We run tabletop duels at game fairs, and I want our own fighter to sell: a wooden puppet that one player holds out in front of them and works by hand. Its head is a balloon, it holds a toy pistol, and it shoots a tethered dart at the other puppet's balloon. Players are adults and older teens, indoors and dry, and goggles come in the kit. We'd sell about 200 a year at a middling price, so it should look well made but can't eat a day of labour.

It has to fold, without tools and in one piece, into a 550 mm bag. Ready to play it can be 1.05 m long at most, with the muzzle at least 700 mm ahead of the trigger finger, and no more than 700 g, because people hold it up for a whole match. The puppet should stand at least 220 mm tall without its balloon so the crowd can see it. The balloon weighs 2 g, with a tied knot about 7 mm across, and players must be able to swap it quickly. The dart should reach 200 mm past the muzzle, stay tied on, and be ready again without anyone touching it. Cocking must take no more than 25 N and firing no more than 12 N.

No batteries. We're a small woodworking shop with two pairs of hands. The finest router bit we run is 2 mm, and there's no money for moulds.

## Design

**What the lengths force**

The muzzle must be 700 mm ahead of the finger, yet everything goes into a 550 mm bag. A rigid stick fails at once. Two halves that plug together would each fit, but a line must run from the player's hands to the dart, and a loose half with a puppet on it tangles that line. So I hinge a boom to the nose of a controller. The controller is about 490 mm long over its grip, and the boom reaches 444 mm from pivot to muzzle, so folded back it lies within the controller's length.

The player's two hands suggest a pump gun: one on the grip and trigger, one on a slide. The puppet hangs from the boom on cord and is swung about, so its limbs need no controls.

**One line to cock, fire and fetch**

A rod from trigger to dart would be over 800 mm long and would need a joint at the fold. A line just bends there. A reel could wind the dart in, but it needs a crank and several turns. I use a carriage that slides in the controller and is tied to the dart. The dart tows it forward in flight, and the pump slide pushes it back, which fetches the dart and then draws it against a spring in the pistol.

This sets the stroke: 216 mm of flight, 21.5 mm of draw, 2 mm of stretch and 1.5 mm past the catch make 241 mm. The upper slot is 385 mm long, because carriage and slide share it.

The launch spring is 0.5 mm wire, 5 mm outside, with 28 coils, at about 0.25 N/mm. Fitted at 42 mm from 61 mm free it gives 4.7 N, and cocked 10 N. The mean of 7.4 N over 21.5 mm is 0.16 J. The carriage takes about half of that, even hollowed out to about 8 g. I expect 4.5 m/s, which leaves ½ × 1.75 g × 4.5² = 18 mJ in the dart. That is little, so a needle point has to do the bursting. The dart is turned maple, 5 mm across, with a steel point standing 6 mm proud; the point's shank is also its weight.

The tether is 0.6 mm braided polyethylene that bears 300 N; its front run, from the swivel to the dart, is two strands of 0.4 mm. A small tension spring in it takes up small errors in the line's length at cocking and the jerk at the end of the flight. The line runs on through the coils with 5 mm of slack, so the spring can't be overstretched.

**Three layers of sheet**

Routing the controller from one 18 mm block would mean a closed internal channel that no straight bit can reach. Three 6 mm plywood layers turn the channel and the slots into through cuts with rounded inside corners. The tether's 2 mm groove is cut part way into the core and needs our finest bit. The core's channel is 21.5 mm high and the side plates' slots are 15 mm, so the carriage's taller middle layer is captive. Plywood also suits the narrow strips: only 6.75 mm remains below the lower slot, and solid wood could split there along the grain. The trigger and the carriage's middle layer, which move between the plates, are faced to 5.5 mm and waxed. Beech pins, 3 mm, line up the layers for gluing.

The trigger is one routed lever from finger to catch, on a 3 mm steel pin. The catch engages 3.5 mm deep. Less the rounded tips that leaves 2.3 × 5.5 mm, so 10 N gives 0.8 MPa. Its face leans 13 degrees, nearly square to the line from the pin, so the load hardly turns it and the return spring keeps it shut. With friction of 0.6, the finger needs 10 × 0.6 × 27/28 for the catch plus 3.3 × 30/28 for the return spring, about 9 N.

The pump slide is two plywood cheeks joined by four 6 mm beech dowels through the slots and by a three-layer spacer underneath. A 0.5 mm maple veneer on each side of the spacer gives running clearance, and the glued dowels keep a hard grip from closing it.

**The fold**

Taken on the heavy side, boom and pistol, 85 g at about 0.3 m, and the puppet, 160 g at 0.26 m, put about 0.7 N·m on the nose. The boom is 18 mm deep and 5.6 mm thick at its root, a section modulus of 302 mm³, so it sees 2.3 MPa. Plywood breaks at 20 MPa or more, which leaves room for swinging the puppet about. Strength is easy; droop is not. If a plain hinge relied on a cross pin 20 mm behind the pivot, the pin would carry 35 N in a small hole, and each 0.3 mm of wear would lower the muzzle by 6 mm. Instead the boom's root has a slot. It swings straight and is pushed back 20 mm, so that its tail lies under the core. The roof of that socket takes the 35 N, and a bent stainless pin on a chain only stops the boom sliding out. A rubber sleeve in the left plate grips the pin.

**The puppet**

Its blocks are pine, which is light and can be sawn and drilled in batches. Dowel hinges at hips and shoulders would swing in one plane; 2 mm cord through 3 mm holes, knotted outside, swings every way and costs a drilled hole. Only the knees get half laps, so that they bend one way. In each leg one block shape serves as thigh and shin, turned end for end. The hands are tied to the pistol grip. The balloon's knot slides into an 8 mm pocket in the torso's back, and its neck stands up through a 0.8 mm saw cut.

**Assembly and service**

The left plate takes sleeve, core, pins, trigger, spring and carriage, all from one side, and then the right plate is glued on. The slide goes round the body next. The pistol is glued up around its spring and pusher, and the boom is bolted into the nose with a bought M3 screw and locknut. Puppet, tether and dart are tied last; the tether's length is set at the carriage, where it can be reached. Both runs of the tether can be renewed from outside. The trigger and its spring are sealed in, which I accept for a glued body.

**Check against the brief**

- Folded into 550 mm: met, about 490 mm long with the puppet tucked alongside. The boom stops 25 degrees short of flat, so the bag must be about 270 mm deep. The brief gives only its length, so I still have to ask you for the depth; if it is less, the fold must close further.
- Ready length 1.05 m: met, about 920 mm to the dart's point.
- Muzzle 700 mm ahead of the finger: met, about 830 mm.
- Mass 700 g: to be weighed; I estimate 630 g.
- Puppet 220 mm tall: met, 12 + 77 + 76 + 76 + 7.5 = 248.5 mm.
- Balloon: the 7 mm knot fits the 8 mm pocket; swapping speed is to be tested.
- Dart 200 mm past the muzzle: the line allows 229 mm at the point; that it flies so far and bursts a balloon is to be tested.
- Dart readied without touching it: to be tested. The pump draws it back, but its tapered tail has to find the muzzle every time. The slide must also go forward again before firing, or it stops the carriage short.
- Cocking 25 N: to be tested. The spring gives 10.5 N at full draw, but friction and the catch may bring it to between 17 and 26 N, so it could just miss. If it does, the launch spring must be made softer, which slows the dart.
- Firing 12 N: met by calculation, about 9 N.
- No tools to fold: met. The gun must be uncocked first, since the taut line holds the boom in, and the slide must stand back from the nose, clear of the boom.
- Tooling: met. The line's grooves and the trigger's corners need the 2 mm bit, and there are no moulds.
- No batteries: met, the player's hands do all the work.
- Price and labour: not costed. Before release, a priced parts list and a timed trial build must show a middling price and less than a day's work.

The weak spots are mine. There is no safety catch, and the uncocked dart is held by its tether alone. Before any puppet is sold, it must get a stiff cap, tied to the pistol, that latches over muzzle and point between bouts and in the bag and is tested to stop a shot. That need is missed so far: the latch, and a wall that stops the needle, have to be worked out, and the model doesn't have the cap yet. If the front run parts while cocked, the dart leaves free with about 0.13 J, near 12 m/s. With a single line one break would do that, so the front run is doubled, and one strand still holds the dart if the other parts. That takes 0.4 mm line, at 300 × (0.4/0.6)² = 133 N a strand, because two strands of 0.6 mm won't pass the dart's 1 mm hole. Away from the knots one strand has a margin of thirteen over the 10 N, the rear run thirty, and the 12 kg swivel between them about twelve. A knot can halve the strand, and the jerk at the end of the flight puts the dart's 18 mJ into the line spring, which takes it to about 13 N and leaves 133 / 2 / 13, about 5. That should hold, but line and swivel must be inspected and the goggles worn. The doubled run must also be tried, with one strand cut, before any sale. The model keeps the launch spring described above, not a softer one: how soft it may be depends on the pull measured at the pump and on whether the slower dart still bursts a balloon. Play in the socket and pivot lets the muzzle settle by (0.15 + 0.1 + 0.05)/20 × 424 = 6 mm, which a player can aim off.

design.py (build123d, millimetres) builds the pieces and their assembly, and ends with product, the parts list, where each made piece names the folder of its shop programs. Its other words: bodies: what moves as one, the first standing still; joins: how the copies of a body hold; joints: a tree, each at 0 in the pose drawn; after: joints that move first; holds_by: the pair that keeps a setting, or hand, or load; stops: copies that meet at the end of a range; followers: pushed along until they touch; springs: their two ends; cables: drawn only; order: each copy with the way it comes from, and how far; show: about six seconds of the product at work; stands: false if it is held, hung or bolted down; comes_out: pulls right out; slack: loose by nature, but captive; slings: cloth or cord fast to two bodies; in_place: wound, tied or threaded where it sits; yearly: how many are made in a year; spec: the ratings, loads, sizes and flows of such a product; turn: leaves its place by turning; drives: what moves each axis; tools: tool points with their payload. Part 1 of 2:

FILE: design.py
"""A folding, hand-powered duelling puppet that shoots a tethered dart at a balloon.

Flat pieces lie in XY, with X toward the muzzle, Y toward the sights and Z toward the right-hand side.
Limbs hang along -Z, with X to the puppet's front and Y to its left.
"""

import math

from build123d import *


# Stock and fits
PLY = 6
THIN = PLY - 0.5  # what moves between two plates is faced down from the core's own sheet, and waxed
INSIDE_R = 1.6  # inside corners, for a 3 mm router bit
EDGE_R = 1.5  # rounded edges
DOWEL_PLAY = 0.1  # stock dowels go into holes one drill size up, with room for glue
PIN_D, PIN_L = 3, 3 * PLY  # wooden pins through the layers
PIN_HOLE = PIN_D + DOWEL_PLAY
CORD_D, CORD_HOLE = 2, 3
LINE_D, LINE_GROOVE = 0.6, 2  # the tether, and the width of its grooves
STRAND_D = 0.4  # the tether's front run is doubled, and both strands pass the bullet's small hole
GROOVE_DEPTH = 3.6
DRILL_POINT = 0.3  # of the diameter, at the floor of a blind hole

# Controller: X from the tail, Y from the top edge. Outlines are (x, y, corner radius).
NOSE, HEIGHT = 477, 64
BUTT = [(NOSE, 0, 2), (28, 0, 3), (24, 4, 3), (18.5, 4, 1.8), (18.5, 0, INSIDE_R), (12, 0, 2), (-0.5, -29, 2), (7.5, -46, 25), (-14.5, -112, 3), (31.5, -118, 2)]
FINGER_NOTCH = [(43, -74, 60), (56, -53, 25), (76, -46.5, INSIDE_R), (83, -HEIGHT, 2)]
GUARD_OUTSIDE = [(40, -85.5, 4), (49, -86.5, 6), (56, -91.5, 10), (81, -91.5, 20), (92, -78, 14), (93, -HEIGHT, 4)]
GUARD_INSIDE = [(86.5, -68, 12), (82, -81, 14), (62, -88, 25), (48, -82.5, 10), (43, -72, 8)]
BODY_PINS = [(18, -10), (31.5, -45.5), (16.5, -88.5), (98, -50), (467, -9.5)]
SEAM, SEAM_W = (107, -HEIGHT), 1  # across the core's underside, ahead of the guard; the core is one piece and the seam is scored
UPPER_Y, UPPER_W, UPPER_REAR, UPPER_FRONT = -23, 15, 54, 439
LOWER_Y, LOWER_W, LOWER_REAR, LOWER_FRONT = -54, 6.5, 113, 429
CHANNEL_TOP, CHANNEL_BOTTOM = -13, -34.5  # the core's wider slot keeps the carriage captive
LINE_Y = -28.5  # the tether runs straight along the slot and out of the nose

# Fold: the boom swings on a screw in its slot, is pushed home when straight, and is pinned
PIVOT_X, PIVOT_Y, PIVOT_SLOT = 467, -55, 3.2
FOLD = 142
FOLD_SHUT = 155  # here it lies on a face of the core, 13 long and 35 from the pivot
PUSH = 20
SOCKET_PLAY = 0.15  # the puppet's weight takes it up, and the muzzle settles about 6 lower
LOCK_WIRE, LOCK_CHAMFER, LOCK_HOLE = 2.2, 0.6, 2.7
SLEEVE_BORE, SLEEVE_D, SLEEVE_L = 2, 4, 3.5  # rubber on a shoulder in the left plate; the pin stretches it by a tenth and slides at about 5 N
LOCK_EYE_R, LOCK_EYE_TURN, LOCK_HANDLE, LOCK_BEND_R, LOCK_LEG = 3.2, 284, 9, 3, 16.5  # a hook, drawn out by its bend; its leg bears in both plates
LINK_WIRE, LINK_W, LINK_L, HANGER_L, LINK_PLAY = 1.2, 3.4, 10.5, 20.5, 0.15  # inside sizes

# Trigger: one lever from the finger to the claw. Its pin lies above the finger, which moves 7 straight back on a lever of 28.
TRIGGER_X, TRIGGER_Y, TRIGGER_HOLE = 57, -40, 3.3
TRIGGER_PIN_L, TRIGGER_PIN_SEAT = 12, 3.5  # steel, in blind holes of the side plates
PULL = 15
SHOULDER_Y = -56  # the trigger's edge above the finger
FINGER = [(65, SHOULDER_Y, 9), (58, -68, 14), (65.5, -80, 1), (63.5, -82, 1), (53, -75, 12), (51.5, -59, 16)]
CLAW_X, CLAW_Y, CLAW_LEAN = 83, -30.5, 13
CLAW_L, CLAW_TIP_R = 3, 0.5
ARM_TOP_Y, ARM_UNDER_Y, ARM_FRONT = -35.5, -43.5, 93
HORN_X = 78.5  # here the pulled arm meets the core's corner, which stops the trigger both ways
SEAT_X, SEAT_CORE_Y, SEAT_TRIGGER_Y = 87, -56.5, -41.5  # the return spring's seats
TRIGGER_SPRING = dict(wire=0.4, outer=5, active_coils=10, free_length=20, fitted_length=SEAT_TRIGGER_Y - SEAT_CORE_Y)  # 1.3 to 3.3 N

# Carriage: X from its rear end. The bullet tows it, so it is hollow.
CARRIAGE_AT, CARRIAGE_L, CARRIAGE_W = 145, 66, THIN + 2 * PLY
RUN_PLAY, RUNNER_PLAY = 0.3, 0.5  # above and below: its sides run in the slots, and its middle layer clears the channel
CARRIAGE_DOWEL_D, CARRIAGE_DOWEL_X, CARRIAGE_PITCH = 5, 55, 12
HOLLOW_REAR, HOLLOW_FRONT, HOLLOW_R, CARRIAGE_RIM, CARRIAGE_SKIN = 3, 49, 3.2, 2.5, 2
OVERTRAVEL = 1.5  # past the claw
RAMP_L, RAMP_H = 21, 4.5  # presses the claw down while cocking, at 12 degrees
NOTCH_TOP, NOTCH_L = -28.4, 13  # takes the claw, which catches 3.5 deep
PAD_T, PAD_W, PAD_H, PAD_PROUD = 6, 5, 10, 4  # stops the flying carriage's 0.1 J in 3 mm

# Pump slide: X from its middle
SLIDE_AT, SLIDE_L = 253, 74
SLIDE_TOP, SLIDE_BOTTOM, SLIDE_CORNER = -13.5, -77, 11
DOWEL_D, DOWEL_L, DOWEL_PITCH, DOWEL_UPPER_Y = 6, 30, 58, -20
SCREW_D, SCREW_L, SCREW_HEAD, SCREW_HOLE, SCREW_PILOT = 3.5, 15, 7, 3.7, 2.5
SCREW_PITCH, SCREW_Y = 38, -70.5
LEFT_SCREW_PITCH = 18  # the left screws have pilots of their own, so their tips pass the right ones in thin plywood
SLIDE_PLAY = 0.5  # a veneer on each face of the spacer sets it, and the glued dowels keep it under the hand's grip
SPACER_TOP = -HEIGHT - SLIDE_PLAY

# Boom and pistol: X from the pivot, Y from the boom's middle. The boom is the pistol's middle layer too.
BOOM_H = 18
ROOT_L, ROOT_THINNING = 45, 0.4  # faced, to swing in the nose
SHOULDER = (277, 2)  # the shoulder cord crosses the boom here
MUZZLE, PISTOL_TOP, BARREL_BOTTOM = 444, 22.5, 4
SIGHTS = [(MUZZLE, 25, 1.2), (438, PISTOL_TOP, 4), (364, PISTOL_TOP, 3), (360.5, 24.5, 1.5), (358, 24.5, 1), (357.5, PISTOL_TOP, INSIDE_R), (354, PISTOL_TOP, 1)]
PISTOL_TAIL, GRIP_WEB = (348.5, 10.5), (353, 4.5)
GRIP_HEEL, GRIP_TOE, GRIP_THROAT = (343.5, -24), (366, -26.5), (372, BARREL_BOTTOM)
MUZZLE_LUG = [(423, BARREL_BOTTOM, INSIDE_R), (426, 1.5, 1), (MUZZLE, 1.5, 1)]
PISTOL_GUARD = [(368.5, -14.5, INSIDE_R), (390, -14, 17), (397.5, BARREL_BOTTOM, INSIDE_R)]
LOWER_PINS, UPPER_PINS = [(358, 1.5), (438.5, 5.5)], [(361, 19), (381.5, 19)]
LEFT_HAND = (352, -18)  # the left arm's cord crosses the grip here
RIGHT_HAND_X, RIGHT_HAND_Y = 372.5, -11  # the right arm's cord runs through the grip to here

# Launcher
BORE = 6  # square, between the layers
BORE_Y = BOOM_H / 2 + BORE / 2
BREECH = 367
BULLET_AT, BULLET_D, BULLET_L, BULLET_NOSE, BULLET_TIP_D = 418, 5, 33, 2.5, 4.2
BULLET_TAIL, BULLET_TAIL_D = 2, 3  # leads it back into the muzzle
BULLET_LINE_HOLE, KNOT_HOLE, KNOT_Z = 1, 2.5, 5  # the tether's stopper knot, 2 across, lies in a cross hole and can't pass the small one
POINT_D, POINT_L, POINT_PROUD = 3, 30, 6  # its shank is the bullet's weight
POINT_HOLE, POINT_DEPTH = POINT_D + DOWEL_PLAY, POINT_L - POINT_PROUD
PUSHER_L, PUSHER_W, PUSHER_H, PUSHER_HOLE, PUSHER_TRAVEL = 9, 5, 5.5, 1.5, 23  # it and the spring run in plywood down to 5.4 thick
FIN_W, FIN_H, REBATE_DEPTH, REBATE_H = 2, 3.25, 2.75, 5  # the pusher stops by a fin in a rebate beside the roof's middle; the floor is unbroken
DRAW = PUSHER_TRAVEL - OVERTRAVEL  # 10 N and 0.16 J when cocked: about 4.5 m/s with the carriage in tow, and 18 mJ in the bullet
LAUNCH_SPRING = dict(wire=0.5, outer=5, active_coils=28, free_length=61, fitted_length=BULLET_AT - PUSHER_L - BREECH)
LINE_SPRING_D, LINE_SPRING_WIRE, LINE_SPRING_L, LINE_SPRING_REACH = 4, 0.8, 26, 2.4  # 4 N/mm beyond 6 N; its loops reach 2.4 past the coils
SWIVEL_L, SWIVEL_D, SWIVEL_EYE, BEAD_D = 11, 2.6, 1.3, 4

# Puppet
TORSO_DEPTH, TORSO_W, TORSO_L, TORSO_R, TORSO_END_R = 36, 30, 98, 6, 5
NECK, SEAT = 12, 9  # shoulder hole to the top, hip hole to the bottom
HIP_Z = NECK + SEAT - TORSO_L
BALLOON_SLIT, BALLOON_SLIT_DEPTH = 0.8, 9  # the balloon is the head
POCKET_D, POCKET_DEPTH, POCKET_Z, POCKET_RISE = 8, 12, 1, 10  # its knot slides in from the back, and the stretched neck draws it inward
ARM_W, ARM_L, ARM_R = 17, 39, 2
ARM_HOLE_X, ARM_HOLE_Z = -4, -7
LEG_W, LEG_L, LEG_END, LEG_CROWN = 18, 76, 7.5, 3  # LEG_L from hole to hole
LAP_PLAY, KNEE_GAP = 0.5, 0.3
KNOT_L = 5

LIFT = 13.5
TORSO_POSE = (231, 27, 263.5), 27, 2, -35
RIGHT_UPPER_ARM_POSE = (228, -17, 276.5), 3, -6, -19
RIGHT_FOREARM_POSE = (233, -24, 231.5), -42, 18, -30
LEFT_UPPER_ARM_POSE = (245, 49.5, 259), -1, -3, -24
LEFT_FOREARM_POSE = (244, 46, 210.5), -39, -50, -14
RIGHT_THIGH_POSE = (182, 4, 197), 6, 5, -11
LEFT_THIGH_POSE = (221, 47.5, 188.5), 6, 3, -68
RIGHT_KNEE, LEFT_KNEE = 42, 0

BOTTOM = (Align.CENTER, Align.CENTER, Align.MIN)


def outline(corners):
    """A face from (x, y, radius) corners; a radius of 0 leaves the corner sharp."""
    with BuildSketch() as face:
        turning = sum(a[0] * b[1] - b[0] * a[1] for a, b in zip(corners, corners[1:] + corners[:1]))
        Polygon(*[c[:2] for c in (corners if turning > 0 else corners[::-1])], align=None)
        for x, y, radius in corners:
            if radius:
                fillet(face.vertices().sort_by_distance((x, y, 0))[0], radius)
    return face.sketch


def pulled(x, y):
    """Where a point of the trigger lies when it is pulled."""
    arm = Vector(x - TRIGGER_X, y - TRIGGER_Y).rotate(Axis.Z, -PULL)
    return TRIGGER_X + arm.X, TRIGGER_Y + arm.Y


def on_claw(y):
    """X of the claw's face at a height."""
    return CLAW_X + (CLAW_Y - y) * math.tan(math.radians(CLAW_LEAN))


def on_horn(y):
    """X of the core's edge ahead of the finger, where the trigger rests."""
    (x0, y0), (x1, y1, _) = HORN, GUARD_INSIDE[0]
    return x0 + (x1 - x0) * (y - y0) / (y1 - y0)


def track(points, width):
    """The outline of a groove along straight runs."""
    with BuildSketch() as groove:
        for a, b in zip(points, points[1:]):
            middle = (Vector(a) + Vector(b)) / 2
            SlotCenterPoint(middle, b, width)
    return groove.sketch


def blind_hole(diameter, depth):
    """What a twist drill takes out, from the origin along Z."""
    with BuildPart() as hole:
        with BuildSketch(Plane.XZ):
            Polygon((0, -1), (diameter / 2, -1), (diameter / 2, depth), (0, depth + DRILL_POINT * diameter), align=None)
        revolve(axis=Axis.Z)
    return hole.part


TRIGGER_PIN, LOCK_PLACE, CARRIAGE_DOWEL = (TRIGGER_X, TRIGGER_Y), (PIVOT_X - PUSH, PIVOT_Y), (CARRIAGE_DOWEL_X, UPPER_Y)
SIDE_HOLES = [*BODY_PINS, (PIVOT_X, PIVOT_Y)]
NOSE_GROOVE = [(UPPER_FRONT - 2, LINE_Y), (NOSE + 2, LINE_Y)]
TETHER_HOLES = [(CARRIAGE_DOWEL_X - k * CARRIAGE_PITCH, UPPER_Y) for k in (1, 2)]
CARRIAGE_GROOVE = [(CARRIAGE_L + 2, LINE_Y), (CARRIAGE_DOWEL_X - 2, LINE_Y), TETHER_HOLES[0]]
HORN = pulled(HORN_X, ARM_UNDER_Y)
HAND_GROOVE = [(GRIP_HEEL[0], RIGHT_HAND_Y), (RIGHT_HAND_X, RIGHT_HAND_Y)]
BREECH_GROOVE = [(PISTOL_TAIL[0] - 2, BORE_Y), (BREECH + 1, BORE_Y)]
SLIDE_DOWELS = [(side * DOWEL_PITCH / 2, y) for y in (DOWEL_UPPER_Y, LOWER_Y) for side in (-1, 1)]
RIGHT_SCREWS = [(side * SCREW_PITCH / 2, SCREW_Y) for side in (-1, 1)]
LEFT_SCREWS = [(side * LEFT_SCREW_PITCH / 2, SCREW_Y) for side in (-1, 1)]
SLIDE_SCREWS = sorted(RIGHT_SCREWS + LEFT_SCREWS)
COCKED = UPPER_REAR + OVERTRAVEL


# Controller

def side_profile():
    with BuildSketch() as profile:
        add(outline(BUTT + FINGER_NOTCH + [(NOSE, -HEIGHT, 3)]))
        with Locations(((UPPER_REAR + UPPER_FRONT) / 2, UPPER_Y)):
            RectangleRounded(UPPER_FRONT - UPPER_REAR, UPPER_W, INSIDE_R, mode=Mode.SUBTRACT)
        with Locations(((LOWER_REAR + LOWER_FRONT) / 2, LOWER_Y)):
            RectangleRounded(LOWER_FRONT - LOWER_REAR, LOWER_W, INSIDE_R, mode=Mode.SUBTRACT)
    return profile.sketch


def make_right_side():
    with BuildPart() as side:
        extrude(side_profile(), amount=PLY)
        fillet(side.faces().sort_by(Axis.Z)[-1].outer_wire().edges(), EDGE_R)
        with Locations(*SIDE_HOLES):
            Hole(PIN_HOLE / 2)
        with Locations(LOCK_PLACE):
            Hole(LOCK_HOLE / 2)
        with Locations(TRIGGER_PIN):
            add(blind_hole(PIN_HOLE, TRIGGER_PIN_SEAT), mode=Mode.SUBTRACT)
    return side.part


def make_left_side():
    with BuildPart() as side:
        add(mirror(make_right_side(), Plane.XZ, mode=Mode.PRIVATE))
        with Locations((LOCK_PLACE[0], -LOCK_PLACE[1])):
            add(blind_hole(SLEEVE_D + DOWEL_PLAY, SLEEVE_L), mode=Mode.SUBTRACT)
    return side.part


def core_profile():
    seat = TRIGGER_SPRING["outer"] / 2 + INSIDE_R + 0.2
    ledge = pulled(SEAT_X - 2, ARM_UNDER_Y)
    # Carriage channel, trigger room and finger opening are one window
    window = [(UPPER_REAR, CHANNEL_TOP, INSIDE_R), (UPPER_FRONT, CHANNEL_TOP, INSIDE_R), (UPPER_FRONT, CHANNEL_BOTTOM, INSIDE_R), (ARM_FRONT + 1.5, CHANNEL_BOTTOM, 2),
              (ARM_FRONT + 1, ledge[1], 6), (SEAT_X + seat, SEAT_CORE_Y, INSIDE_R), (SEAT_X - seat, SEAT_CORE_Y, INSIDE_R), (*ledge, 0.5), (*HORN, 0.5), *GUARD_INSIDE,
              (46, -50, 12), (50, CHANNEL_BOTTOM + 1, 4), (UPPER_REAR, CHANNEL_BOTTOM + 2, 1)]
    with BuildSketch() as profile:
        add(outline(BUTT + GUARD_OUTSIDE + [(NOSE, -HEIGHT, 3)]))
        add(outline(window), mode=Mode.SUBTRACT)
        with Locations(((LOWER_REAR + LOWER_FRONT) / 2, LOWER_Y)):
            RectangleRounded(LOWER_FRONT - LOWER_REAR, LOWER_W, INSIDE_R, mode=Mode.SUBTRACT)
        # The socket's roof carries the straight boom's tail, and the slope behind it stops the folded boom
        SlotCenterPoint((NOSE, PIVOT_Y), LOCK_PLACE, BOOM_H + 2 * SOCKET_PLAY, mode=Mode.SUBTRACT)
        with Locations(Location((PIVOT_X, PIVOT_Y), -FOLD_SHUT)):
            Rectangle(ROOT_L, BOOM_H, align=(Align.MIN, Align.CENTER), mode=Mode.SUBTRACT)
    return profile.sketch


def make_core():
    with BuildPart() as core:
        extrude(core_profile(), amount=PLY)
        with Locations(*BODY_PINS):
            Hole(PIN_HOLE / 2)
        with Locations(SEAM):
            Hole(SEAM_W / 2)
        extrude(Pos(0, 0, PLY) * track(NOSE_GROOVE, LINE_GROOVE), amount=-GROOVE_DEPTH, mode=Mode.SUBTRACT)
    return core.part


def make_pin():
    with BuildPart() as pin:
        Cylinder(PIN_D / 2, PIN_L)
    return pin.part


def trigger_profile():
    seat = TRIGGER_SPRING["outer"] / 2 + 1.3
    return outline([
        *FINGER, (TRIGGER_X - 6, ARM_TOP_Y, 5), (on_claw(ARM_TOP_Y), ARM_TOP_Y, 1.1),
        (CLAW_X, CLAW_Y, CLAW_TIP_R), (CLAW_X + CLAW_L, CLAW_Y, 3), (ARM_FRONT, ARM_TOP_Y, 3), (ARM_FRONT, ARM_UNDER_Y, 1),
        (SEAT_X + seat, ARM_UNDER_Y, 0.5), (SEAT_X + seat, SEAT_TRIGGER_Y, 1.1), (SEAT_X - seat, SEAT_TRIGGER_Y, 1.1), (SEAT_X - seat, ARM_UNDER_Y, 0.5),
        (on_horn(ARM_UNDER_Y), ARM_UNDER_Y, 1.1), (on_horn(SHOULDER_Y), SHOULDER_Y, 1)])


def make_trigger():
    with BuildPart() as trigger:
        extrude(trigger_profile(), amount=THIN)
        with Locations(TRIGGER_PIN):
            Hole(TRIGGER_HOLE / 2)
    return trigger.part


def coil(wire, outer, fitted_length, **_):
    with BuildPart() as spring:
        with BuildSketch():
            Circle(outer / 2)
            Circle(outer / 2 - wire, mode=Mode.SUBTRACT)
        extrude(amount=fitted_length)
    return spring.part


def make_trigger_spring():
    return coil(**TRIGGER_SPRING)


# Carriage

def carriage_side_profile():
    with BuildSketch() as profile:
        with Locations((CARRIAGE_L / 2, UPPER_Y)):
            RectangleRounded(CARRIAGE_L, UPPER_W - 2 * RUN_PLAY, INSIDE_R)
    return profile.sketch


def hollow(top, bottom):
    with BuildSketch() as room:
        with Locations(((HOLLOW_REAR + HOLLOW_FRONT) / 2, (top + bottom) / 2)):
            RectangleRounded(HOLLOW_FRONT - HOLLOW_REAR, top - bottom - 2 * CARRIAGE_RIM, HOLLOW_R)
    return room.sketch


def carriage_side_pocket():
    return hollow(UPPER_Y + UPPER_W / 2 - RUN_PLAY, UPPER_Y - UPPER_W / 2 + RUN_PLAY)


def make_carriage_side():
    with BuildPart() as side:
        extrude(carriage_side_profile(), amount=PLY)
        extrude(Pos(0, 0, CARRIAGE_SKIN) * carriage_side_pocket(), amount=PLY, mode=Mode.SUBTRACT)
        with Locations(CARRIAGE_DOWEL):
            Hole((CARRIAGE_DOWEL_D + DOWEL_PLAY) / 2)
        with Locations(*TETHER_HOLES):
            Hole(CORD_HOLE / 2)
    return side.part


def carriage_runner_profile():
    top, bottom = CHANNEL_TOP - RUNNER_PLAY, CHANNEL_BOTTOM + RUNNER_PLAY
    front = CARRIAGE_L + PAD_PROUD - PAD_T
    tooth, root = on_claw(bottom) - COCKED, on_claw(NOTCH_TOP) - COCKED
    with BuildSketch() as profile:
        add(outline([(0, top, 2), (0, bottom + RAMP_H, 1), (RAMP_L, bottom, 10), (tooth, bottom, CLAW_TIP_R), (root, NOTCH_TOP, INSIDE_R), (root + NOTCH_L, NOTCH_TOP, 3),
                     (root + NOTCH_L + RAMP_H, bottom + 1, 3), (front, bottom + 1, 2), (front, top, 2)]))
        add(hollow(top, NOTCH_TOP), mode=Mode.SUBTRACT)
    return profile.sketch


def make_carriage_runner():
    with BuildPart() as runner:
        extrude(carriage_runner_profile(), amount=THIN)
        with Locations(CARRIAGE_DOWEL):
            Hole((CARRIAGE_DOWEL_D + DOWEL_PLAY) / 2)
        extrude(Pos(0, 0, THIN) * track(CARRIAGE_GROOVE, LINE_GROOVE), amount=-THIN / 2, mode=Mode.SUBTRACT)
    return runner.part


def make_carriage_dowel():
    with BuildPart() as dowel:
        Cylinder(CARRIAGE_DOWEL_D / 2, CARRIAGE_W)
    return dowel.part


def carriage_pad_profile():
    with BuildSketch() as profile:
        RectangleRounded(PAD_W, PAD_H, 0.5)
    return profile.sketch


def make_carriage_pad():
    with BuildPart() as pad:
        extrude(carriage_pad_profile(), amount=PAD_T)
    return pad.part


# Pump slide

def slide_profile(top, top_radius):
    end, knee = SLIDE_L / 2, SLIDE_BOTTOM + SLIDE_CORNER
    radius = min(4, top - knee - 0.5)
    return outline([(-end, top, top_radius), (-end, knee, radius), (SLIDE_CORNER - end, SLIDE_BOTTOM, 4), (end - SLIDE_CORNER, SLIDE_BOTTOM, 4), (end, knee, radius), (end, top, top_radius)])


def cheek_profile():
    return slide_profile(SLIDE_TOP, 3)


def spacer_profile():
    return slide_profile(SPACER_TOP, 0.5)


def cheek_plate(screws):
    with BuildPart() as cheek:
        extrude(cheek_profile(), amount=PLY)
        fillet(cheek.faces().sort_by(Axis.Z)[-1].edges(), EDGE_R)
        with Locations(*SLIDE_DOWELS):
            Hole((DOWEL_D + DOWEL_PLAY) / 2)
        with Locations(*[(x, y, PLY) for x, y in screws]):
            CounterSinkHole(SCREW_HOLE / 2, SCREW_HEAD / 2, counter_sink_angle=90)
    return cheek.part


def make_cheek():
    return cheek_plate(RIGHT_SCREWS)


def make_left_cheek():
    return cheek_plate(LEFT_SCREWS)


def make_spacer():
    with BuildPart() as spacer:
        extrude(spacer_profile(), amount=PLY)
        with Locations(*SLIDE_SCREWS):
            Hole(SCREW_PILOT / 2)
    return spacer.part


def make_spacer_veneer():
    with BuildPart() as veneer:
        extrude(spacer_profile(), amount=SLIDE_PLAY)
        with Locations(*SLIDE_SCREWS):
            Hole(SCREW_HOLE / 2)
    return veneer.part


# Boom and pistol

def boom_profile():
    edge = BOOM_H / 2
    web = (GRIP_WEB[0] - GRIP_HEEL[0]) / (GRIP_WEB[1] - GRIP_HEEL[1])
    with BuildSketch() as profile:
        add(outline([(0, edge, 0), (0, -edge, 0), (GRIP_HEEL[0] + web * (-edge - GRIP_HEEL[1]), -edge, INSIDE_R), (*GRIP_HEEL, 2), (*GRIP_TOE, 2), *PISTOL_GUARD, *MUZZLE_LUG,
                     (MUZZLE, edge, 1)]))
        Circle(edge)
        SlotCenterPoint((PUSH / 2, 0), (PUSH, 0), PIVOT_SLOT, mode=Mode.SUBTRACT)
    return profile.sketch


def make_boom():
    with BuildPart() as boom:
        extrude(boom_profile(), amount=PLY)
        with Locations(*LOWER_PINS):
            Hole(PIN_HOLE / 2)
        with Locations(SHOULDER, LEFT_HAND):
            Hole(CORD_HOLE / 2)
        extrude(Pos(0, 0, PLY) * track(HAND_GROOVE, CORD_HOLE), amount=-CORD_HOLE, mode=Mode.SUBTRACT)
        with Locations((0, 0, PLY - ROOT_THINNING)):
            Box(2 * ROOT_L, 2 * BOOM_H, PLY, align=BOTTOM, mode=Mode.SUBTRACT)
    return boom.part


def pistol_side_profile():
    return outline([*SIGHTS, (*PISTOL_TAIL, 1), (*GRIP_WEB, 6), (*GRIP_HEEL, 2), (*GRIP_TOE, 2), (*GRIP_THROAT, 12), *MUZZLE_LUG])


def make_pistol_side():
    with BuildPart() as side:
        extrude(pistol_side_profile(), amount=PLY)
        with Locations(*LOWER_PINS, *UPPER_PINS):
            Hole(PIN_HOLE / 2)
        with Locations(LEFT_HAND):
            Hole(CORD_HOLE / 2)
    return side.part


def barrel_top_profile():
    floor, roof = BORE_Y - BORE / 2, BORE_Y + BORE / 2
    with BuildSketch() as profile:
        add(outline([*SIGHTS, (*PISTOL_TAIL, 1), (PISTOL_TAIL[0] + 1.1, floor, 0), (BREECH, floor, 0), (BREECH, roof, 0), (MUZZLE, roof, 1)]))
        with Locations((BREECH + INSIDE_R, roof)):  # relief at the spring's seat
            Circle(INSIDE_R, mode=Mode.SUBTRACT)
    return profile.sketch


def fin_rebate():
    """Its ends are the pusher's stops."""
    length = PUSHER_L + PUSHER_TRAVEL
    with BuildSketch() as rebate:
        with Locations((BULLET_AT - length / 2, BORE_Y + BORE / 2 + REBATE_H / 2 - 1)):
            RectangleRounded(length, REBATE_H + 2, INSIDE_R)
    return rebate.sketch


def make_barrel_top():
    with BuildPart() as top:
        extrude(barrel_top_profile(), amount=PLY)
        with Locations(*UPPER_PINS):
            Hole(PIN_HOLE / 2)
        extrude(Pos(0, 0, PLY) * track(BREECH_GROOVE, LINE_GROOVE), amount=-GROOVE_DEPTH, mode=Mode.SUBTRACT)
        extrude(Pos(0, 0, PLY) * fin_rebate(), amount=-REBATE_DEPTH, mode=Mode.SUBTRACT)
    return top.part


def make_launch_spring():
    return coil(**LAUNCH_SPRING)


def make_pusher():
    with BuildPart() as pusher:
        Box(PUSHER_W, PUSHER_H, PUSHER_L, align=BOTTOM)
        with Locations((-PUSHER_W / 2, PUSHER_H / 2)):
            Box(FIN_W, FIN_H, PUSHER_L, align=Align.MIN)
        Hole(PUSHER_HOLE / 2)
    return pusher.part


def make_bullet():
    with BuildPart() as bullet:
        with BuildSketch(Plane.XZ):
            Polygon((0, 0), (BULLET_TAIL_D / 2, 0), (BULLET_D / 2, BULLET_TAIL), (BULLET_D / 2, BULLET_L - BULLET_NOSE), (BULLET_TIP_D / 2, BULLET_L), (0, BULLET_L), align=None)
        revolve(axis=Axis.Z)
        with Locations(Location((0, 0, BULLET_L), (180, 0, 0))):
            add(blind_hole(POINT_HOLE, POINT_DEPTH), mode=Mode.SUBTRACT)
        add(blind_hole(BULLET_LINE_HOLE, KNOT_Z), mode=Mode.SUBTRACT)
        with Locations(Location((0, 0, KNOT_Z), (0, 90, 0))):
            Hole(KNOT_HOLE / 2)
    return bullet.part


# Puppet

KNOT_POCKET = Location((-TORSO_DEPTH / 2, 0, POCKET_Z), (0, 90 - POCKET_RISE, 0))


def make_torso():
    with BuildPart() as torso:
        with BuildSketch(Plane.XY.offset(NECK)):
            RectangleRounded(TORSO_DEPTH, TORSO_W, TORSO_R)
        extrude(amount=-TORSO_L)
        fillet(torso.edges().group_by(Axis.Z)[0] + torso.edges().group_by(Axis.Z)[-1], TORSO_END_R)
        with Locations(Plane.XZ):
            with Locations((0, 0), (0, HIP_Z)):
                Hole(CORD_HOLE / 2)
        with Locations((0, 0, NECK)):  # the balloon's neck stands up through it
            Box(2 * TORSO_DEPTH, BALLOON_SLIT, 2 * BALLOON_SLIT_DEPTH, mode=Mode.SUBTRACT)
        with Locations(KNOT_POCKET):
            add(blind_hole(POCKET_D, POCKET_DEPTH), mode=Mode.SUBTRACT)
    return torso.part


def make_forearm():
    with BuildPart() as arm:
        with BuildSketch():
            RectangleRounded(ARM_W, ARM_W, ARM_R)
        extrude(amount=-ARM_L)
        fillet(arm.edges().group_by(Axis.Z)[0] + arm.edges().group_by(Axis.Z)[-1], EDGE_R)
        Hole(CORD_HOLE / 2)
    return arm.part


def make_upper_arm():
    with BuildPart() as arm:
        add(make_forearm())
        with Locations(Plane.XZ):
            with Locations((ARM_HOLE_X, ARM_HOLE_Z)):
                Hole(CORD_HOLE / 2)
    return arm.part


def leg_profile():
    """Crowned at hip or ankle. At the knee the rear corner is round, and the square front corner stops the leg at straight."""
    half = LEG_W / 2
    with BuildSketch() as profile:
        with BuildLine():
            ThreePointArc((half, LEG_END - LEG_CROWN), (0, LEG_END), (-half, LEG_END - LEG_CROWN))
            Line((-half, LEG_END - LEG_CROWN), (-half, -LEG_L))
            CenterArc((0, -LEG_L), half, 180, 90)
            Polyline((0, -LEG_L - half), (half, -LEG_L - half), (half, LEG_END - LEG_CROWN))
        make_face()
    return profile.sketch


LAP_SHOULDER = LEG_W / 2 + KNEE_GAP - LEG_L


def make_right_leg():
    """Thigh and shin are the same block, end for end."""
    with BuildPart() as leg:
        with BuildSketch(Plane.XY.offset(LEG_END)):
            RectangleRounded(LEG_W, LEG_W, EDGE_R)
        extrude(amount=-LEG_END - LEG_L - LEG_W)
        extrude(Plane.XZ * leg_profile(), amount=LEG_W, both=True, mode=Mode.INTERSECT)
        with Locations((0, LAP_PLAY / 2, LAP_SHOULDER)):
            Box(2 * LEG_W, LEG_W, 2 * LEG_W, align=(Align.CENTER, Align.MAX, Align.MAX), mode=Mode.SUBTRACT)
        with Locations(Plane.XZ):
            with Locations((0, 0), (0, -LEG_L)):
                Hole(CORD_HOLE / 2)
    return leg.part


def make_left_leg():
    with BuildPart() as leg:
        add(mirror(make_right_leg(), Plane.XZ, mode=Mode.PRIVATE))
    return leg.part


def make_knot():
    with BuildPart() as knot:
        for height, lean in ((1.6, 14), (KNOT_L - 1.6, -14)):
            with Locations(Location((0, 0, height), (lean, 0, 0))):
                Torus(CORD_D + 0.15, CORD_D / 2 + 0.05)
    return knot.part


def knotted_cord(points, *knots):
    with BuildPart() as cord:
        for start, end in zip(points, points[1:]):
            with Locations(Plane(start, z_dir=Vector(end) - Vector(start))):
                Cylinder(CORD_D / 2 - 0.05, (Vector(end) - Vector(start)).length, align=BOTTOM)
        for bend in points[1:-1]:
            with Locations(bend):
                Sphere(CORD_D / 2)
        for place in knots:
            with Locations(place):
                add(make_knot())
                with Locations((0, 0, KNOT_L / 2)):
                    Sphere(CORD_D)
    return cord.part


def make_knee_cord():
    """The knee's pin: a short cord with a knot at each end."""
    reach = LEG_W / 2 + KNOT_L
    return knotted_cord([(0, 0, -reach), (0, 0, reach)], Pos(0, 0, LEG_W / 2), Rot(180, 0, 0) * Pos(0, 0, LEG_W / 2))


# Hardware

def make_lock_pin():
    """The eye lies round the origin, the handle runs along X and the leg along Z."""
    corner = LOCK_HANDLE + LOCK_BEND_R
    with BuildPart() as pin:
        with BuildLine() as path:
            leg = Line((corner, -LOCK_EYE_R, LOCK_BEND_R + LOCK_LEG), (corner, -LOCK_EYE_R, LOCK_BEND_R))
            bend = TangentArc(leg @ 1, (LOCK_HANDLE, -LOCK_EYE_R, 0), tangent=leg % 1)
            handle = Line(bend @ 1, (0, -LOCK_EYE_R))
            JernArc(handle @ 1, handle % 1, LOCK_EYE_R, -LOCK_EYE_TURN)
        with BuildSketch(Plane(leg @ 0, z_dir=leg % 0)):
            Circle(LOCK_WIRE / 2)
        sweep(path=path.wire())
        chamfer(pin.faces().filter_by(GeomType.PLANE).edges(), LOCK_CHAMFER)
    return pin.part


def link(length):
    """An oval link along X, with the middle of its first end at the origin."""
    with BuildPart() as oval:
        with BuildSketch() as middle:
            with Locations(((length - LINK_W) / 2, 0)):
                SlotOverall(length + LINK_WIRE, LINK_W + LINK_WIRE)
        path = middle.sketch.wire()
        oval.pending_faces.clear()
        with BuildSketch(Plane(path @ 0, z_dir=path % 0)):
            Circle(LINK_WIRE / 2)
        sweep(path=path)
    return oval.part


def make_chain_link():
    return link(LINK_L)


def make_chain_hanger():
    return link(HANGER_L)


def make_line_spring():
    loop = (LINE_SPRING_D - LINE_SPRING_WIRE) / 2
    with BuildPart() as spring:
        add(coil(LINE_SPRING_WIRE, LINE_SPRING_D, LINE_SPRING_L))
        for z in (loop - LINE_SPRING_REACH, LINE_SPRING_L + LINE_SPRING_REACH - loop):
            with Locations(Location((0, 0, z), (90, 0, 0))):
                Torus(loop, LINE_SPRING_WIRE * 0.45)
    return spring.part


def make_swivel():
    with BuildPart() as swivel:
        with Locations((0, 0, SWIVEL_L / 2)):
            Cylinder(SWIVEL_D / 2, SWIVEL_L - 4 * SWIVEL_EYE)
        fillet(swivel.edges().filter_by(GeomType.CIRCLE), 0.9)
        for z in (SWIVEL_EYE, SWIVEL_L - SWIVEL_EYE):
            with Locations(Location((0, 0, z), (0, 90, 0))):
                Torus(SWIVEL_EYE, 0.25)
    return swivel.part


def make_bead():
    with BuildPart() as bead:
        Sphere(BEAD_D / 2)
        Hole(LINE_D)
    return bead.part


def make_point():
    with BuildPart() as point:
        with BuildSketch(Plane.XZ):
            Polygon((0, 0), (POINT_D / 2, 0), (POINT_D / 2, POINT_DEPTH), (0.02, POINT_L), (0, POINT_L), align=None)
        revolve(axis=Axis.Z)
    return point.part


def make_trigger_pin():
    with BuildPart() as pin:
        Cylinder(PIN_D / 2, TRIGGER_PIN_L, align=BOTTOM)
        chamfer(pin.edges().filter_by(GeomType.CIRCLE), 0.3)
    return pin.part


def make_slide_dowel():
    with BuildPart() as dowel:
        Cylinder(DOWEL_D / 2, DOWEL_L)
        chamfer(dowel.edges().filter_by(GeomType.CIRCLE), 0.6)
    return dowel.part


def cross_recess(z, across, depth):
    with BuildPart() as recess:
        with Locations((0, 0, z)):
            Box(across, across / 4.5, 2 * depth)
            Box(across / 4.5, across, 2 * depth)
            with Locations((0, 0, -depth)):
                Cone(across / 6, across / 2, depth, align=BOTTOM, mode=Mode.INTERSECT)
    return recess.part


def make_slide_screw():
    with BuildPart() as screw:
        with BuildSketch(Plane.XZ):
            Polygon((0, 0), (0, -SCREW_L), (0.15, -SCREW_L), (SCREW_D / 2, 1.2 * SCREW_D - SCREW_L), (SCREW_D / 2, (SCREW_D - SCREW_HEAD) / 2), (SCREW_HEAD / 2, 0), align=None)
        revolve(axis=Axis.Z)
        add(cross_recess(0, 4.2, 1.6), mode=Mode.SUBTRACT)
    return screw.part


def make_pivot_screw():
    with BuildPart() as screw:
        Cylinder(2.8, 2.4, align=BOTTOM)
        fillet(screw.edges().sort_by(Axis.Z)[-1], 1.3)
        Cylinder(1.5, 25, align=(Align.CENTER, Align.CENTER, Align.MAX))
        chamfer(screw.edges().sort_by(Axis.Z)[0], 0.35)
        add(cross_recess(2.4, 3, 1.4), mode=Mode.SUBTRACT)
    return screw.part


def make_pivot_nut():
    with BuildPart() as nut:
        with BuildSketch():
            RegularPolygon(2.75, 6, major_radius=False)
        extrude(amount=2.4)
        Cylinder(2.6, 4, align=BOTTOM)
        fillet(nut.edges().sort_by(Axis.Z)[-1], 0.6)
        Hole(1.5)
    return nut.part


def washer(bore, outside, thickness):
    with BuildPart() as ring:
        Cylinder(outside / 2, thickness, align=BOTTOM)
        Hole(bore / 2)
    return ring.part


def make_lock_sleeve():
    return washer(SLEEVE_BORE, SLEEVE_D, SLEEVE_L)


def make_pivot_washer():
    return washer(3.2, 7, 0.5)


# Where everything stands

def posed(place, lean, tilt, roll):
    return Pos(*place) * Rot(0, lean, 0) * Rot(tilt, 0, 0) * Rot(0, 0, roll)


def at(frame, x=0, y=0, z=0):
    return [round(v, 3) for v in (frame * Pos(x, y, z)).position]


def way(frame, x=0, y=0, z=0):
    return [round(v, 5) for v in (frame * Pos(x, y, z)).position - frame.position]


FORWARD = Rot(0, 90, 0)  # turns a round piece's axis toward the muzzle
TO_LEFT, TO_RIGHT, OVER = Rot(-90, 0, 0), Rot(90, 0, 0), Rot(180, 0, 0)
FACE = 1.5 * PLY

gun = Plane((0, 0, LIFT), x_dir=(0, 0, 1), z_dir=(0, -1, 0)).location
slide = gun * Pos(SLIDE_AT, 0)
carriage = gun * Pos(CARRIAGE_AT, 0)
pivot = gun * Pos(PIVOT_X, PIVOT_Y)
boom = pivot * Rot(0, 0, -FOLD) * Pos(0, 0, ROOT_THINNING / 2)
barrel = boom * Pos(0, BORE_Y)

torso = posed(*TORSO_POSE)
right_upper_arm, right_forearm = posed(*RIGHT_UPPER_ARM_POSE), posed(*RIGHT_FOREARM_POSE)
left_upper_arm, left_forearm = posed(*LEFT_UPPER_ARM_POSE), posed(*LEFT_FOREARM_POSE)
right_thigh, left_thigh = posed(*RIGHT_THIGH_POSE), posed(*LEFT_THIGH_POSE)
right_shin = right_thigh * Pos(0, 0, -LEG_L) * Rot(0, RIGHT_KNEE, 0) * Pos(0, 0, -LEG_L) * OVER
left_shin = left_thigh * Pos(0, 0, -LEG_L) * Rot(0, LEFT_KNEE, 0) * Pos(0, 0, -LEG_L) * OVER

# The chain hangs from the pivot screw; each link starts inside the end of the one before
hanger = pivot * Pos(0, 0, FACE + 0.5 + LINK_WIRE / 2) * Rot(0, 0, -146)
chain_nodes = [hanger * Pos(HANGER_L - LINK_W / 2 - LINK_PLAY, 0) * Rot(-49, -8, -4)]
for kink in ((-55, 22, 14), (-87, -14, 32)):
    chain_nodes.append(chain_nodes[-1] * Pos(LINK_L - 2 * LINK_PLAY, 0) * Rot(*kink))
lock_pin = chain_nodes[2] * Pos(LOCK_EYE_R - LOCK_WIRE / 2 - LINK_PLAY, 0)

line_spring = boom * Pos(96, 22) * Rot(0, 0, -19) * FORWARD * Rot(0, 0, 90)
swivel = line_spring * Pos(0, 0, -LINE_SPRING_D) * Rot(0, 30, 0) * Pos(0, 0, -SWIVEL_L - 1)
bead = swivel * Pos(0, 0, -BEAD_D)

right_top = right_upper_arm * Pos(0, -4.5, 2.6) * Rot(55, 0, 0)
left_top = left_upper_arm * Pos(3.5, 0, 2.6) * Rot(0, 55, 0)
right_elbow = right_upper_arm * Pos(0, 0, -ARM_L) * OVER
left_elbow = left_upper_arm * Pos(0, 0, -ARM_L) * OVER
knots = {
    "right upper arm": [right_upper_arm * Pos(ARM_HOLE_X, -ARM_W / 2, ARM_HOLE_Z) * TO_RIGHT, right_top, right_elbow],
    "left upper arm": [left_upper_arm * Pos(ARM_HOLE_X, ARM_W / 2, ARM_HOLE_Z) * TO_LEFT, left_top, left_elbow],
    "hips": [right_thigh * Pos(0, -LEG_W / 2, 0) * TO_RIGHT, left_thigh * Pos(0, LEG_W / 2, 0) * TO_LEFT],
    "ankles": [shin * Pos(0, 0, LEG_END + CORD_D) for shin in (right_shin, left_shin)],
}


def wrist_cord(forearm, way_in, x, y, face):
    """The end of an arm's cord, from the forearm through the grip to its knot; in the boom's coordinates."""
    wrist = boom.inverse() * forearm * Pos(0, 0, -ARM_L)
    return knotted_cord([tuple(at(wrist, 0, 0, 4)), tuple(at(wrist, 0, 0, -0.6)), *way_in, (x, y, face + KNOT_L)], Pos(x, y, face))


def make_right_wrist_cord():
    return wrist_cord(right_forearm, [(x, y, (PLY - CORD_HOLE) / 2) for x, y in HAND_GROOVE], *HAND_GROOVE[1], PLY / 2)


def make_left_wrist_cord():
    return wrist_cord(left_forearm, [(*LEFT_HAND, -FACE - CORD_D)], *LEFT_HAND, FACE)


if __name__ == "__main__":
    pin, knot, knee_cord, spacer, chain_link = make_pin(), make_knot(), make_knee_cord(), make_spacer(), make_chain_link()
    carriage_side, pistol_side = make_carriage_side(), make_pistol_side()
    slide_dowel, slide_screw, veneer, pivot_washer = make_slide_dowel(), make_slide_screw(), make_spacer_veneer(), make_pivot_washer()
    upper_arm, forearm, right_leg, left_leg = make_upper_arm(), make_forearm(), make_right_leg(), make_left_leg()
    sides = (Location(), Rot(0, 180, 0))
    assembly = Compound(children=[
        gun * Pos(0, 0, PLY / 2) * make_right_side(),  # Right side-1
        gun * Pos(0, 0, -PLY / 2) * OVER * make_left_side(),  # Left side-1
        gun * Pos(0, 0, -PLY / 2) * make_core(),  # Core-1
        *[gun * Pos(x, y) * pin for x, y in BODY_PINS],  # Pin
        gun * Pos(*TRIGGER_PIN, -TRIGGER_PIN_L / 2) * make_trigger_pin(),  # Trigger pin-1
        gun * Pos(0, 0, -THIN / 2) * make_trigger(),  # Trigger-1
        gun * Pos(SEAT_X, SEAT_TRIGGER_Y) * TO_RIGHT * make_trigger_spring(),  # Trigger spring-1
        carriage * Pos(0, 0, -THIN / 2) * make_carriage_runner(),  # Carriage runner-1
        *[carriage * side * Pos(0, 0, -CARRIAGE_W / 2) * carriage_side for side in (Pos(0, 2 * UPPER_Y) * OVER, Location())],  # Carriage side
        carriage * Pos(*CARRIAGE_DOWEL) * make_carriage_dowel(),  # Carriage dowel-1
        carriage * Pos(CARRIAGE_L + PAD_PROUD - PAD_T, DOWEL_UPPER_Y - 1) * FORWARD * make_carriage_pad(),  # Carriage pad-1
        slide * Pos(0, 0, FACE + SLIDE_PLAY) * make_cheek(),  # Cheek-1
        slide * sides[1] * Pos(0, 0, FACE + SLIDE_PLAY) * make_left_cheek(),  # Left cheek-1
        *[slide * Pos(0, 0, k * PLY - FACE) * spacer for k in range(3)],  # Spacer
        *[slide * Pos(x, y) * slide_dowel for x, y in SLIDE_DOWELS],  # Slide dowel
        *[slide * side * Pos(0, 0, FACE) * veneer for side in sides],  # Spacer veneer
        *[slide * side * Pos(x, y, FACE + SLIDE_PLAY + PLY) * slide_screw for side, screws in zip(sides, (RIGHT_SCREWS, LEFT_SCREWS)) for x, y in screws],  # Slide screw
        pivot * Pos(0, 0, FACE + 0.5 + LINK_WIRE) * make_pivot_screw(),  # Pivot screw-1
        *[pivot * side * Pos(0, 0, FACE) * pivot_washer for side in sides],  # Pivot washer
        pivot * OVER * Pos(0, 0, FACE + 0.5) * make_pivot_nut(),  # Pivot nut-1
        hanger * make_chain_hanger(),  # Chain hanger-1
        *[node * Pos(LINK_W / 2 - LINK_PLAY, 0) * chain_link for node in chain_nodes[:2]],  # Chain link
        lock_pin * make_lock_pin(),  # Lock pin-1
        gun * Pos(*LOCK_PLACE, -PLY / 2 - SLEEVE_L) * make_lock_sleeve(),  # Lock sleeve-1
        boom * Pos(0, 0, -PLY / 2) * make_boom(),  # Boom-1
        boom * Pos(0, 0, -PLY / 2) * make_barrel_top(),  # Barrel top-1
        *[boom * Pos(0, 0, z) * pistol_side for z in (PLY / 2, -FACE)],  # Pistol side
        *[boom * Pos(x, y) * pin for x, y in LOWER_PINS + UPPER_PINS],  # Pin
        barrel * Pos(BREECH, 0) * FORWARD * make_launch_spring(),  # Launch spring-1
        barrel * Pos(BULLET_AT - PUSHER_L, 0) * FORWARD * make_pusher(),  # Pusher-1
        barrel * Pos(BULLET_AT, 0) * FORWARD * make_bullet(),  # Bullet-1
        barrel * Pos(BULLET_AT + BULLET_L - POINT_DEPTH, 0) * FORWARD * make_point(),  # Point-1
        line_spring * make_line_spring(),  # Line spring-1
        swivel * make_swivel(),  # Swivel-1
        bead * make_bead(),  # Bead-1
        torso * make_torso(),  # Torso-1
        *[place * upper_arm for place in (right_upper_arm, left_upper_arm)],  # Upper arm
        *[place * forearm for place in (right_forearm, left_forearm)],  # Forearm
        boom * make_right_wrist_cord(),  # Right wrist cord-1
        boom * make_left_wrist_cord(),  # Left wrist cord-1
        *[place * right_leg for place in (right_thigh, right_shin)],  # Right leg block
        *[place * left_leg for place in (left_thigh, left_shin)],  # Left leg block
        *[thigh * Pos(0, 0, -LEG_L) * TO_LEFT * knee_cord for thigh in (right_thigh, left_thigh)],  # Knee cord
        *[place * knot for places in knots.values() for place in places],  # Knot
    ])


PUMP_FRONT = LOWER_FRONT - DOWEL_D / 2 - DOWEL_PITCH / 2 - SLIDE_AT
PAD_GAP = SLIDE_AT - DOWEL_PITCH / 2 - DOWEL_D / 2 - (CARRIAGE_AT + CARRIAGE_L + PAD_PROUD)
CARRIAGE_REAR, CARRIAGE_CAUGHT, CARRIAGE_FRONT = UPPER_REAR - CARRIAGE_AT, COCKED - CARRIAGE_AT, PUMP_FRONT + PAD_GAP
PUMP_REAR = CARRIAGE_REAR - PAD_GAP
LINE_STRETCH = 2  # when cocked: 1 in the line spring, 1 in the line
LINE_TAUT = CARRIAGE_CAUGHT + DRAW + LINE_STRETCH  # opening the boom frees this much line; it is set at the carriage's knot
FLIGHT = CARRIAGE_FRONT - LINE_TAUT
FLIGHT_LIMIT = 226.4  # here the line spring meets the pistol's tail
HIP_SWING = [-50, 90]  # 70 each way from the torso's line
RIGHT_HIP = {"turn": HIP_SWING, "tilt": [-17, 3], "lean": [-3, 27]}
LEFT_HIP = {"turn": HIP_SWING, "tilt": [-13, 3], "lean": [-34, 3]}
KNEE_BACK = math.degrees(KNEE_GAP / (LEG_W / 2))

# The lock pin's way from where it hangs into its hole: tilt, lean and turn of both links and of the pin
LOCK_WAY = [dict(zip([f"{joint}.{angle}" for joint in ("first link", "second link", "lock pin") for angle in ("tilt", "lean", "turn")], row)) for row in (
    (-17, -22, -85, 9.5, -6, -28.5, -17, -5, 72.5),
    (-26, -20.5, -100, 55.5, 6.5, -30, -9.5, -4, 87.5),
    (-1.5, -38.5, -80.5, 56, -11, -7, -8.5, -6.5, 77.5),
    (15, -42.5, -61, 63.5, -10, 1, -6, -21, 76.5),
    (31, -40.5, -40.5, 66.5, -11.5, 10.5, -3.5, -32, 76.5),
    (47, -34, -24.5, 64.5, -16.5, 23, -3.5, -37, 75),
    (61.5, -24.5, -13.5, 59, -23, 33.5, -2.5, -39, 76.5),
    (73, -12, -8, 55.5, -30, 41, 0.5, -42, 82))]
READY = {"fold.turn": FOLD, "fold.slide": PUSH, **LOCK_WAY[-1]}

ALONG_GUN, ALONG_BOOM, TO_VIEWER = way(gun, 1), way(boom, 1), way(gun, 0, 0, 1)
AWAY = way(gun, 0, 0, -1)
ACROSS_TORSO = way(torso, 0, 1)


def through(body, frame, start, end):
    """Both mouths of a straight hole, with the cord's direction."""
    heading = way(frame, *(b - a for a, b in zip(start, end)))
    return [[body, at(frame, *start), heading], [body, at(frame, *end), heading]]


def red_cord(*runs):
    return {"d": CORD_D, "finish": "#e0201a plastic", "through": [point for run in runs for point in run]}


def arm_cord(side, top, upper_arm, forearm):
    return (through(f"{side} upper arm", top, (0, 0, KNOT_L), (0, 0, 1.5))
            + through(f"{side} upper arm", upper_arm, (0, 0, -2), (0, 0, -ARM_L - KNOT_L + 1.5))
            + through(f"{side} forearm", forearm, (0, 0, -1), (0, 0, 1 - ARM_L)))

def elbow(side, upper_arm, forearm, inward, below):
    # From straight to square. The blocks roll on their inner edges
    x, y, z = way(upper_arm.inverse() * forearm, 0, 0, -1)
    bend, reach = math.degrees(math.acos(-z)), inward / math.hypot(x, y)
    return {"name": f"{side} elbow", "type": "ball", "on": f"{side} upper arm", "moves": f"{side} forearm", "at": at(upper_arm, x * reach, y * reach, -ARM_L - below),
            "axis": way(upper_arm, -y, x), "range": {"turn": [round(bend) - 90, round(bend)], "tilt": [-5, 5], "lean": [-5, 5]}, "slack": True}


def ankle_cords(side, shin, tails):
    """The cord goes through the ankle hole, round both sides to its knot, and ends in two tails."""
    body, beside, below = f"{side} shin", LEG_W / 2 + CORD_D / 2 + 0.3, LEG_END + CORD_D / 2
    return [red_cord([[body, at(shin), way(shin, 0, s)], [body, at(shin, 0, s * (beside - 2), 0), way(shin, 0, s)], [body, at(shin, 0, s * beside, 2.5), way(shin, 0, 0, 1)],
                      [body, at(shin, 0, s * beside, below - 2), way(shin, 0, 0, 1)], [body, at(shin, 0, s * (beside - 2), below + 0.2), way(shin, 0, -s)],
                      [body, at(shin, 0, s * 3, below + 0.2), way(shin, 0, -s)], [body, at(shin, 0, 0, below + KNOT_L), way(shin, 0, 0, 1)]],
                     [[body, list(place), list(heading)] for place, heading in tail]) for s, tail in zip((1, -1), tails)]


RIGHT_TAILS = [[((129, -4, 55), (1, 0, -0.9)), ((165, -4, 37), (1, 0, -0.3)), ((196, -4, 33), (1, 0, 0))],
               [((128, -4, 54), (1, 0, -1.1)), ((162, -4, 29), (1, 0, -0.5)), ((191, -4, 19), (1, 0, -0.2))]]
LEFT_TAILS = [[((212, 38, 14), (0.2, -0.4, -1)), ((208, 20, 1.5), (-0.5, -1, 0)), ((198, -1, 1.5), (-0.8, -1, 0)), ((177, -15, 1.5), (-1, -0.4, 0))],
              [((213, 38, 14), (0.5, -0.4, -1)), ((225, 18, 1.5), (0.4, -1, 0)), ((236, -18, 1.5), (0.2, -1, 0)), ((241, -42, 1.5), (0.2, -1, 0))]]
LINE_Z = PLY / 2 - GROOVE_DEPTH / 2  # the middle of a groove
(FIRST_HOLE, _), (SECOND_HOLE, _) = TETHER_HOLES
SKIN_Z, BIGHT = (CARRIAGE_SKIN - CARRIAGE_W) / 2, CARRIAGE_SKIN / 2 + LINE_D
LACING = [(FIRST_HOLE - 1, SKIN_Z, 0, 1), (FIRST_HOLE - 3, SKIN_Z + BIGHT, -1, 0), (SECOND_HOLE + 2, SKIN_Z + BIGHT, -1, 0), (SECOND_HOLE, SKIN_Z, 0, -1),
          (SECOND_HOLE + 2, SKIN_Z - BIGHT, 1, 0), (FIRST_HOLE - 2, SKIN_Z - BIGHT, 1, 0), (FIRST_HOLE, SKIN_Z, 0, 1)]  # x, z and heading


def copies(name, first, last=None):
    return [f"{name}-{k}" for k in (range(first, last + 1) if last else range(1, first + 1))]


def made(name, material, finish):
    return {name: {"folder": name.lower().replace(" ", "_"), "material": material, "finish": finish}}


RED, WOOD = "#b3141a paint", "pine"
product = {
    "name": "Folding duelling puppet",
    "yearly": 200,
    "pieces": {
        **made("Right side", "plywood", WOOD), **made("Left side", "plywood", WOOD), **made("Core", "plywood", WOOD),
        **made("Pin", "beech", "beech"),
        **made("Trigger", "plywood", "#1f3a1a paint"), **made("Trigger spring", "spring steel", "steel"),
        **made("Carriage runner", "plywood", RED), **made("Carriage side", "plywood", RED), **made("Carriage dowel", "beech", "beech"), **made("Carriage pad", "rubber", "black rubber"),
        **made("Cheek", "plywood", WOOD), **made("Left cheek", "plywood", WOOD), **made("Spacer", "plywood", WOOD), **made("Spacer veneer", "maple", WOOD),
        **made("Boom", "plywood", WOOD), **made("Barrel top", "plywood", WOOD), **made("Pistol side", "plywood", WOOD),
        **made("Launch spring", "spring steel", "steel"), **made("Pusher", "maple", "maple"), **made("Bullet", "maple", "#1f5fa8 paint"),
        **made("Lock pin", "stainless steel 304", "stainless steel"),
        **made("Torso", "pine", "pine"), **made("Upper arm", "pine", "pine"), **made("Forearm", "pine", "pine"),
        **made("Right leg block", "pine", "pine"), **made("Left leg block", "pine", "pine"),
        "Slide dowel": {"bought": "wood dowel 6 x 30, beech, plain", "material": "beech", "finish": "beech", "grams": 0.59},
        "Slide screw": {"bought": "WOOD 3.5x15", "finish": "blackened steel"},
        "Trigger pin": {"bought": "ISO2338 3x12"},
        "Pivot screw": {"bought": "ISO7045 M3x25"},
        "Pivot washer": {"bought": "ISO7089 M3"},
        "Pivot nut": {"bought": "ISO10511 M3"},
        "Lock sleeve": {"bought": "rubber tube 2 x 4, 3.5 long", "material": "rubber", "finish": "black rubber", "grams": 0.04},
        "Chain hanger": {"bought": "long chain link, wire 1.2 x 20", "material": "steel", "finish": "zinc steel", "grams": 0.3},
        "Chain link": {"bought": "oval chain link, wire 1.2 x 10", "material": "steel", "finish": "zinc steel", "grams": 0.15},
        "Point": {"bought": "hardened scriber point 3 x 30, ground to a needle tip", "material": "steel", "finish": "steel", "grams": 1.45},
        "Line spring": {"bought": "tension spring 0.8 x 4 x 26 with closed loops", "material": "spring steel", "finish": "zinc steel", "grams": 1.4},
        "Swivel": {"bought": "fishing barrel swivel 11 mm, 12 kg", "material": "brass", "finish": "blackened steel", "grams": 0.2},
        "Bead": {"bought": "fishing bead 4 mm", "material": "acrylic", "finish": "red plastic", "grams": 0.04},
        # Only the cord is bought: knots are tied in it, and a wrist cord is the end of its arm's cord
        **{f"{side} wrist cord": {"bought": f"braided nylon cord 2 mm, knotted, {side.lower()} wrist", "material": "nylon cord", "finish": "#e0201a plastic", "grams": 0.2} for side in ("Right", "Left")},
        "Knee cord": {"bought": "braided nylon cord 2 mm, knotted at both ends", "material": "nylon cord", "finish": "#e0201a plastic", "grams": 0.25},
        "Knot": {"bought": "stopper knot in 2 mm braided nylon cord", "material": "nylon cord", "finish": "#e0201a plastic", "grams": 0.1},
    },
    # The trigger spring and the launch spring each lie between two bodies, as "springs" says, and belong to neither
    "bodies": {
        "controller": ["Right side-1", "Left side-1", "Core-1"],
        "pump": ["Cheek-1", "Left cheek-1"] + copies("Spacer", 3) + copies("Slide dowel", 4) + copies("Spacer veneer", 2) + copies("Slide screw", 4),
        "carriage": ["Carriage runner-1", "Carriage dowel-1", "Carriage pad-1"] + copies("Carriage side", 2),
        "trigger": ["Trigger-1"],
        "boom": ["Boom-1", "Barrel top-1", "Right wrist cord-1", "Left wrist cord-1"] + copies("Pistol side", 2) + copies("Pin", 6, 9),
        "pusher": ["Pusher-1"],
        "bullet": ["Bullet-1", "Point-1", "Line spring-1", "Swivel-1", "Bead-1"],  # what is tied into the tether travels along the boom with the bullet
        "first link": ["Chain link-1"],
        "second link": ["Chain link-2"],
        "lock pin": ["Lock pin-1"],
        "torso": ["Torso-1"],
        "right upper arm": ["Upper arm-1"] + copies("Knot", 3),
        "left upper arm": ["Upper arm-2"] + copies("Knot", 4, 6),
        "right forearm": ["Forearm-1"],
        "left forearm": ["Forearm-2"],
        "right thigh": ["Right leg block-1", "Knot-7", "Knee cord-1"],
        "left thigh": ["Left leg block-1", "Knot-8", "Knee cord-2"],
        "right shin": ["Right leg block-2", "Knot-9"],
        "left shin": ["Left leg block-2", "Knot-10"],
    },
    "joins": [
        *[[side, "Core-1", "glue"] for side in ("Right side-1", "Left side-1")],
        *[[pin, side, "glue"] for pin in copies("Pin", 5) for side in ("Right side-1", "Left side-1")],
        *[[pin, "Core-1", "glue"] for pin in copies("Pin", 5)],
        ["Lock sleeve-1", "Left side-1", "glue"], ["Trigger pin-1", "Left side-1", "glue"],
        *[[side, other, "glue"] for side in copies("Carriage side", 2) for other in ("Carriage runner-1", "Carriage dowel-1")],
        *[[piece, "Carriage runner-1", "glue"] for piece in ("Carriage dowel-1", "Carriage pad-1")],
        ["Spacer-1", "Spacer-2", "glue"], ["Spacer-2", "Spacer-3", "glue"], ["Spacer veneer-1", "Spacer-3", "glue"], ["Spacer veneer-2", "Spacer-1", "glue"],
        *[[dowel, cheek, "glue"] for dowel in copies("Slide dowel", 4) for cheek in ("Cheek-1", "Left cheek-1")],
        *[[side, other, "glue"] for side in copies("Pistol side", 2) for other in ["Boom-1", "Barrel top-1"] + copies("Pin", 6, 9)],
        *[[pin, "Boom-1", "glue"] for pin in copies("Pin", 6, 7)], *[[pin, "Barrel top-1", "glue"] for pin in copies("Pin", 8, 9)],
        ["Point-1", "Bullet-1", "glue"],
    ],
    "joints": [
        # The pump pushes the carriage back, and the carriage draws bullet and pusher by the tether once it is taut.
        {"name": "pump", "type": "slide", "on": "controller", "moves": "pump", "at": at(slide, 0, LOWER_Y), "axis": ALONG_GUN, "range": [PUMP_REAR, PUMP_FRONT],
         "after": {**READY, "carriage": CARRIAGE_REAR}, "holds_by": "hand"},
        # Cocked, the carriage hangs on the trigger's claw; otherwise it runs free with the tether
        {"name": "carriage", "type": "slide", "on": "controller", "moves": "carriage", "at": at(carriage, CARRIAGE_L / 2, UPPER_Y), "axis": ALONG_GUN, "range": [CARRIAGE_REAR, CARRIAGE_FRONT],
         "after": {**READY, "pump": PUMP_FRONT}, "holds_by": "load"},
        {"name": "trigger", "type": "hinge", "on": "controller", "moves": "trigger", "at": at(gun, TRIGGER_X, TRIGGER_Y), "axis": AWAY, "range": [0, PULL]},
        # Folded, the boom swings free and brushes chain and legs aside; pushed home, the socket's roof and the lock pin hold it
        {"name": "fold", "type": "turn-slide", "on": "controller", "moves": "boom", "at": at(pivot), "axis": way(gun, -1), "about": TO_VIEWER,
         "range": {"turn": [FOLD - FOLD_SHUT, FOLD], "slide": [0, PUSH]}, "after": {"fold.turn": FOLD, "right hip.turn": 25, "right knee": -25, "first link.turn": -45}, "holds_by": "hand"},
        # The lock pin dangles on its chain, but in its hole the lock sleeve holds it
        {"name": "first link", "type": "ball", "on": "controller", "moves": "first link", "at": at(hanger, HANGER_L - LINK_W / 2 + LINK_WIRE / 2), "axis": [1, 0, 0], "slack": True},
        {"name": "second link", "type": "ball", "on": "first link", "moves": "second link", "at": at(chain_nodes[0], LINK_L - LINK_PLAY + LINK_WIRE / 2), "axis": [1, 0, 0], "slack": True},
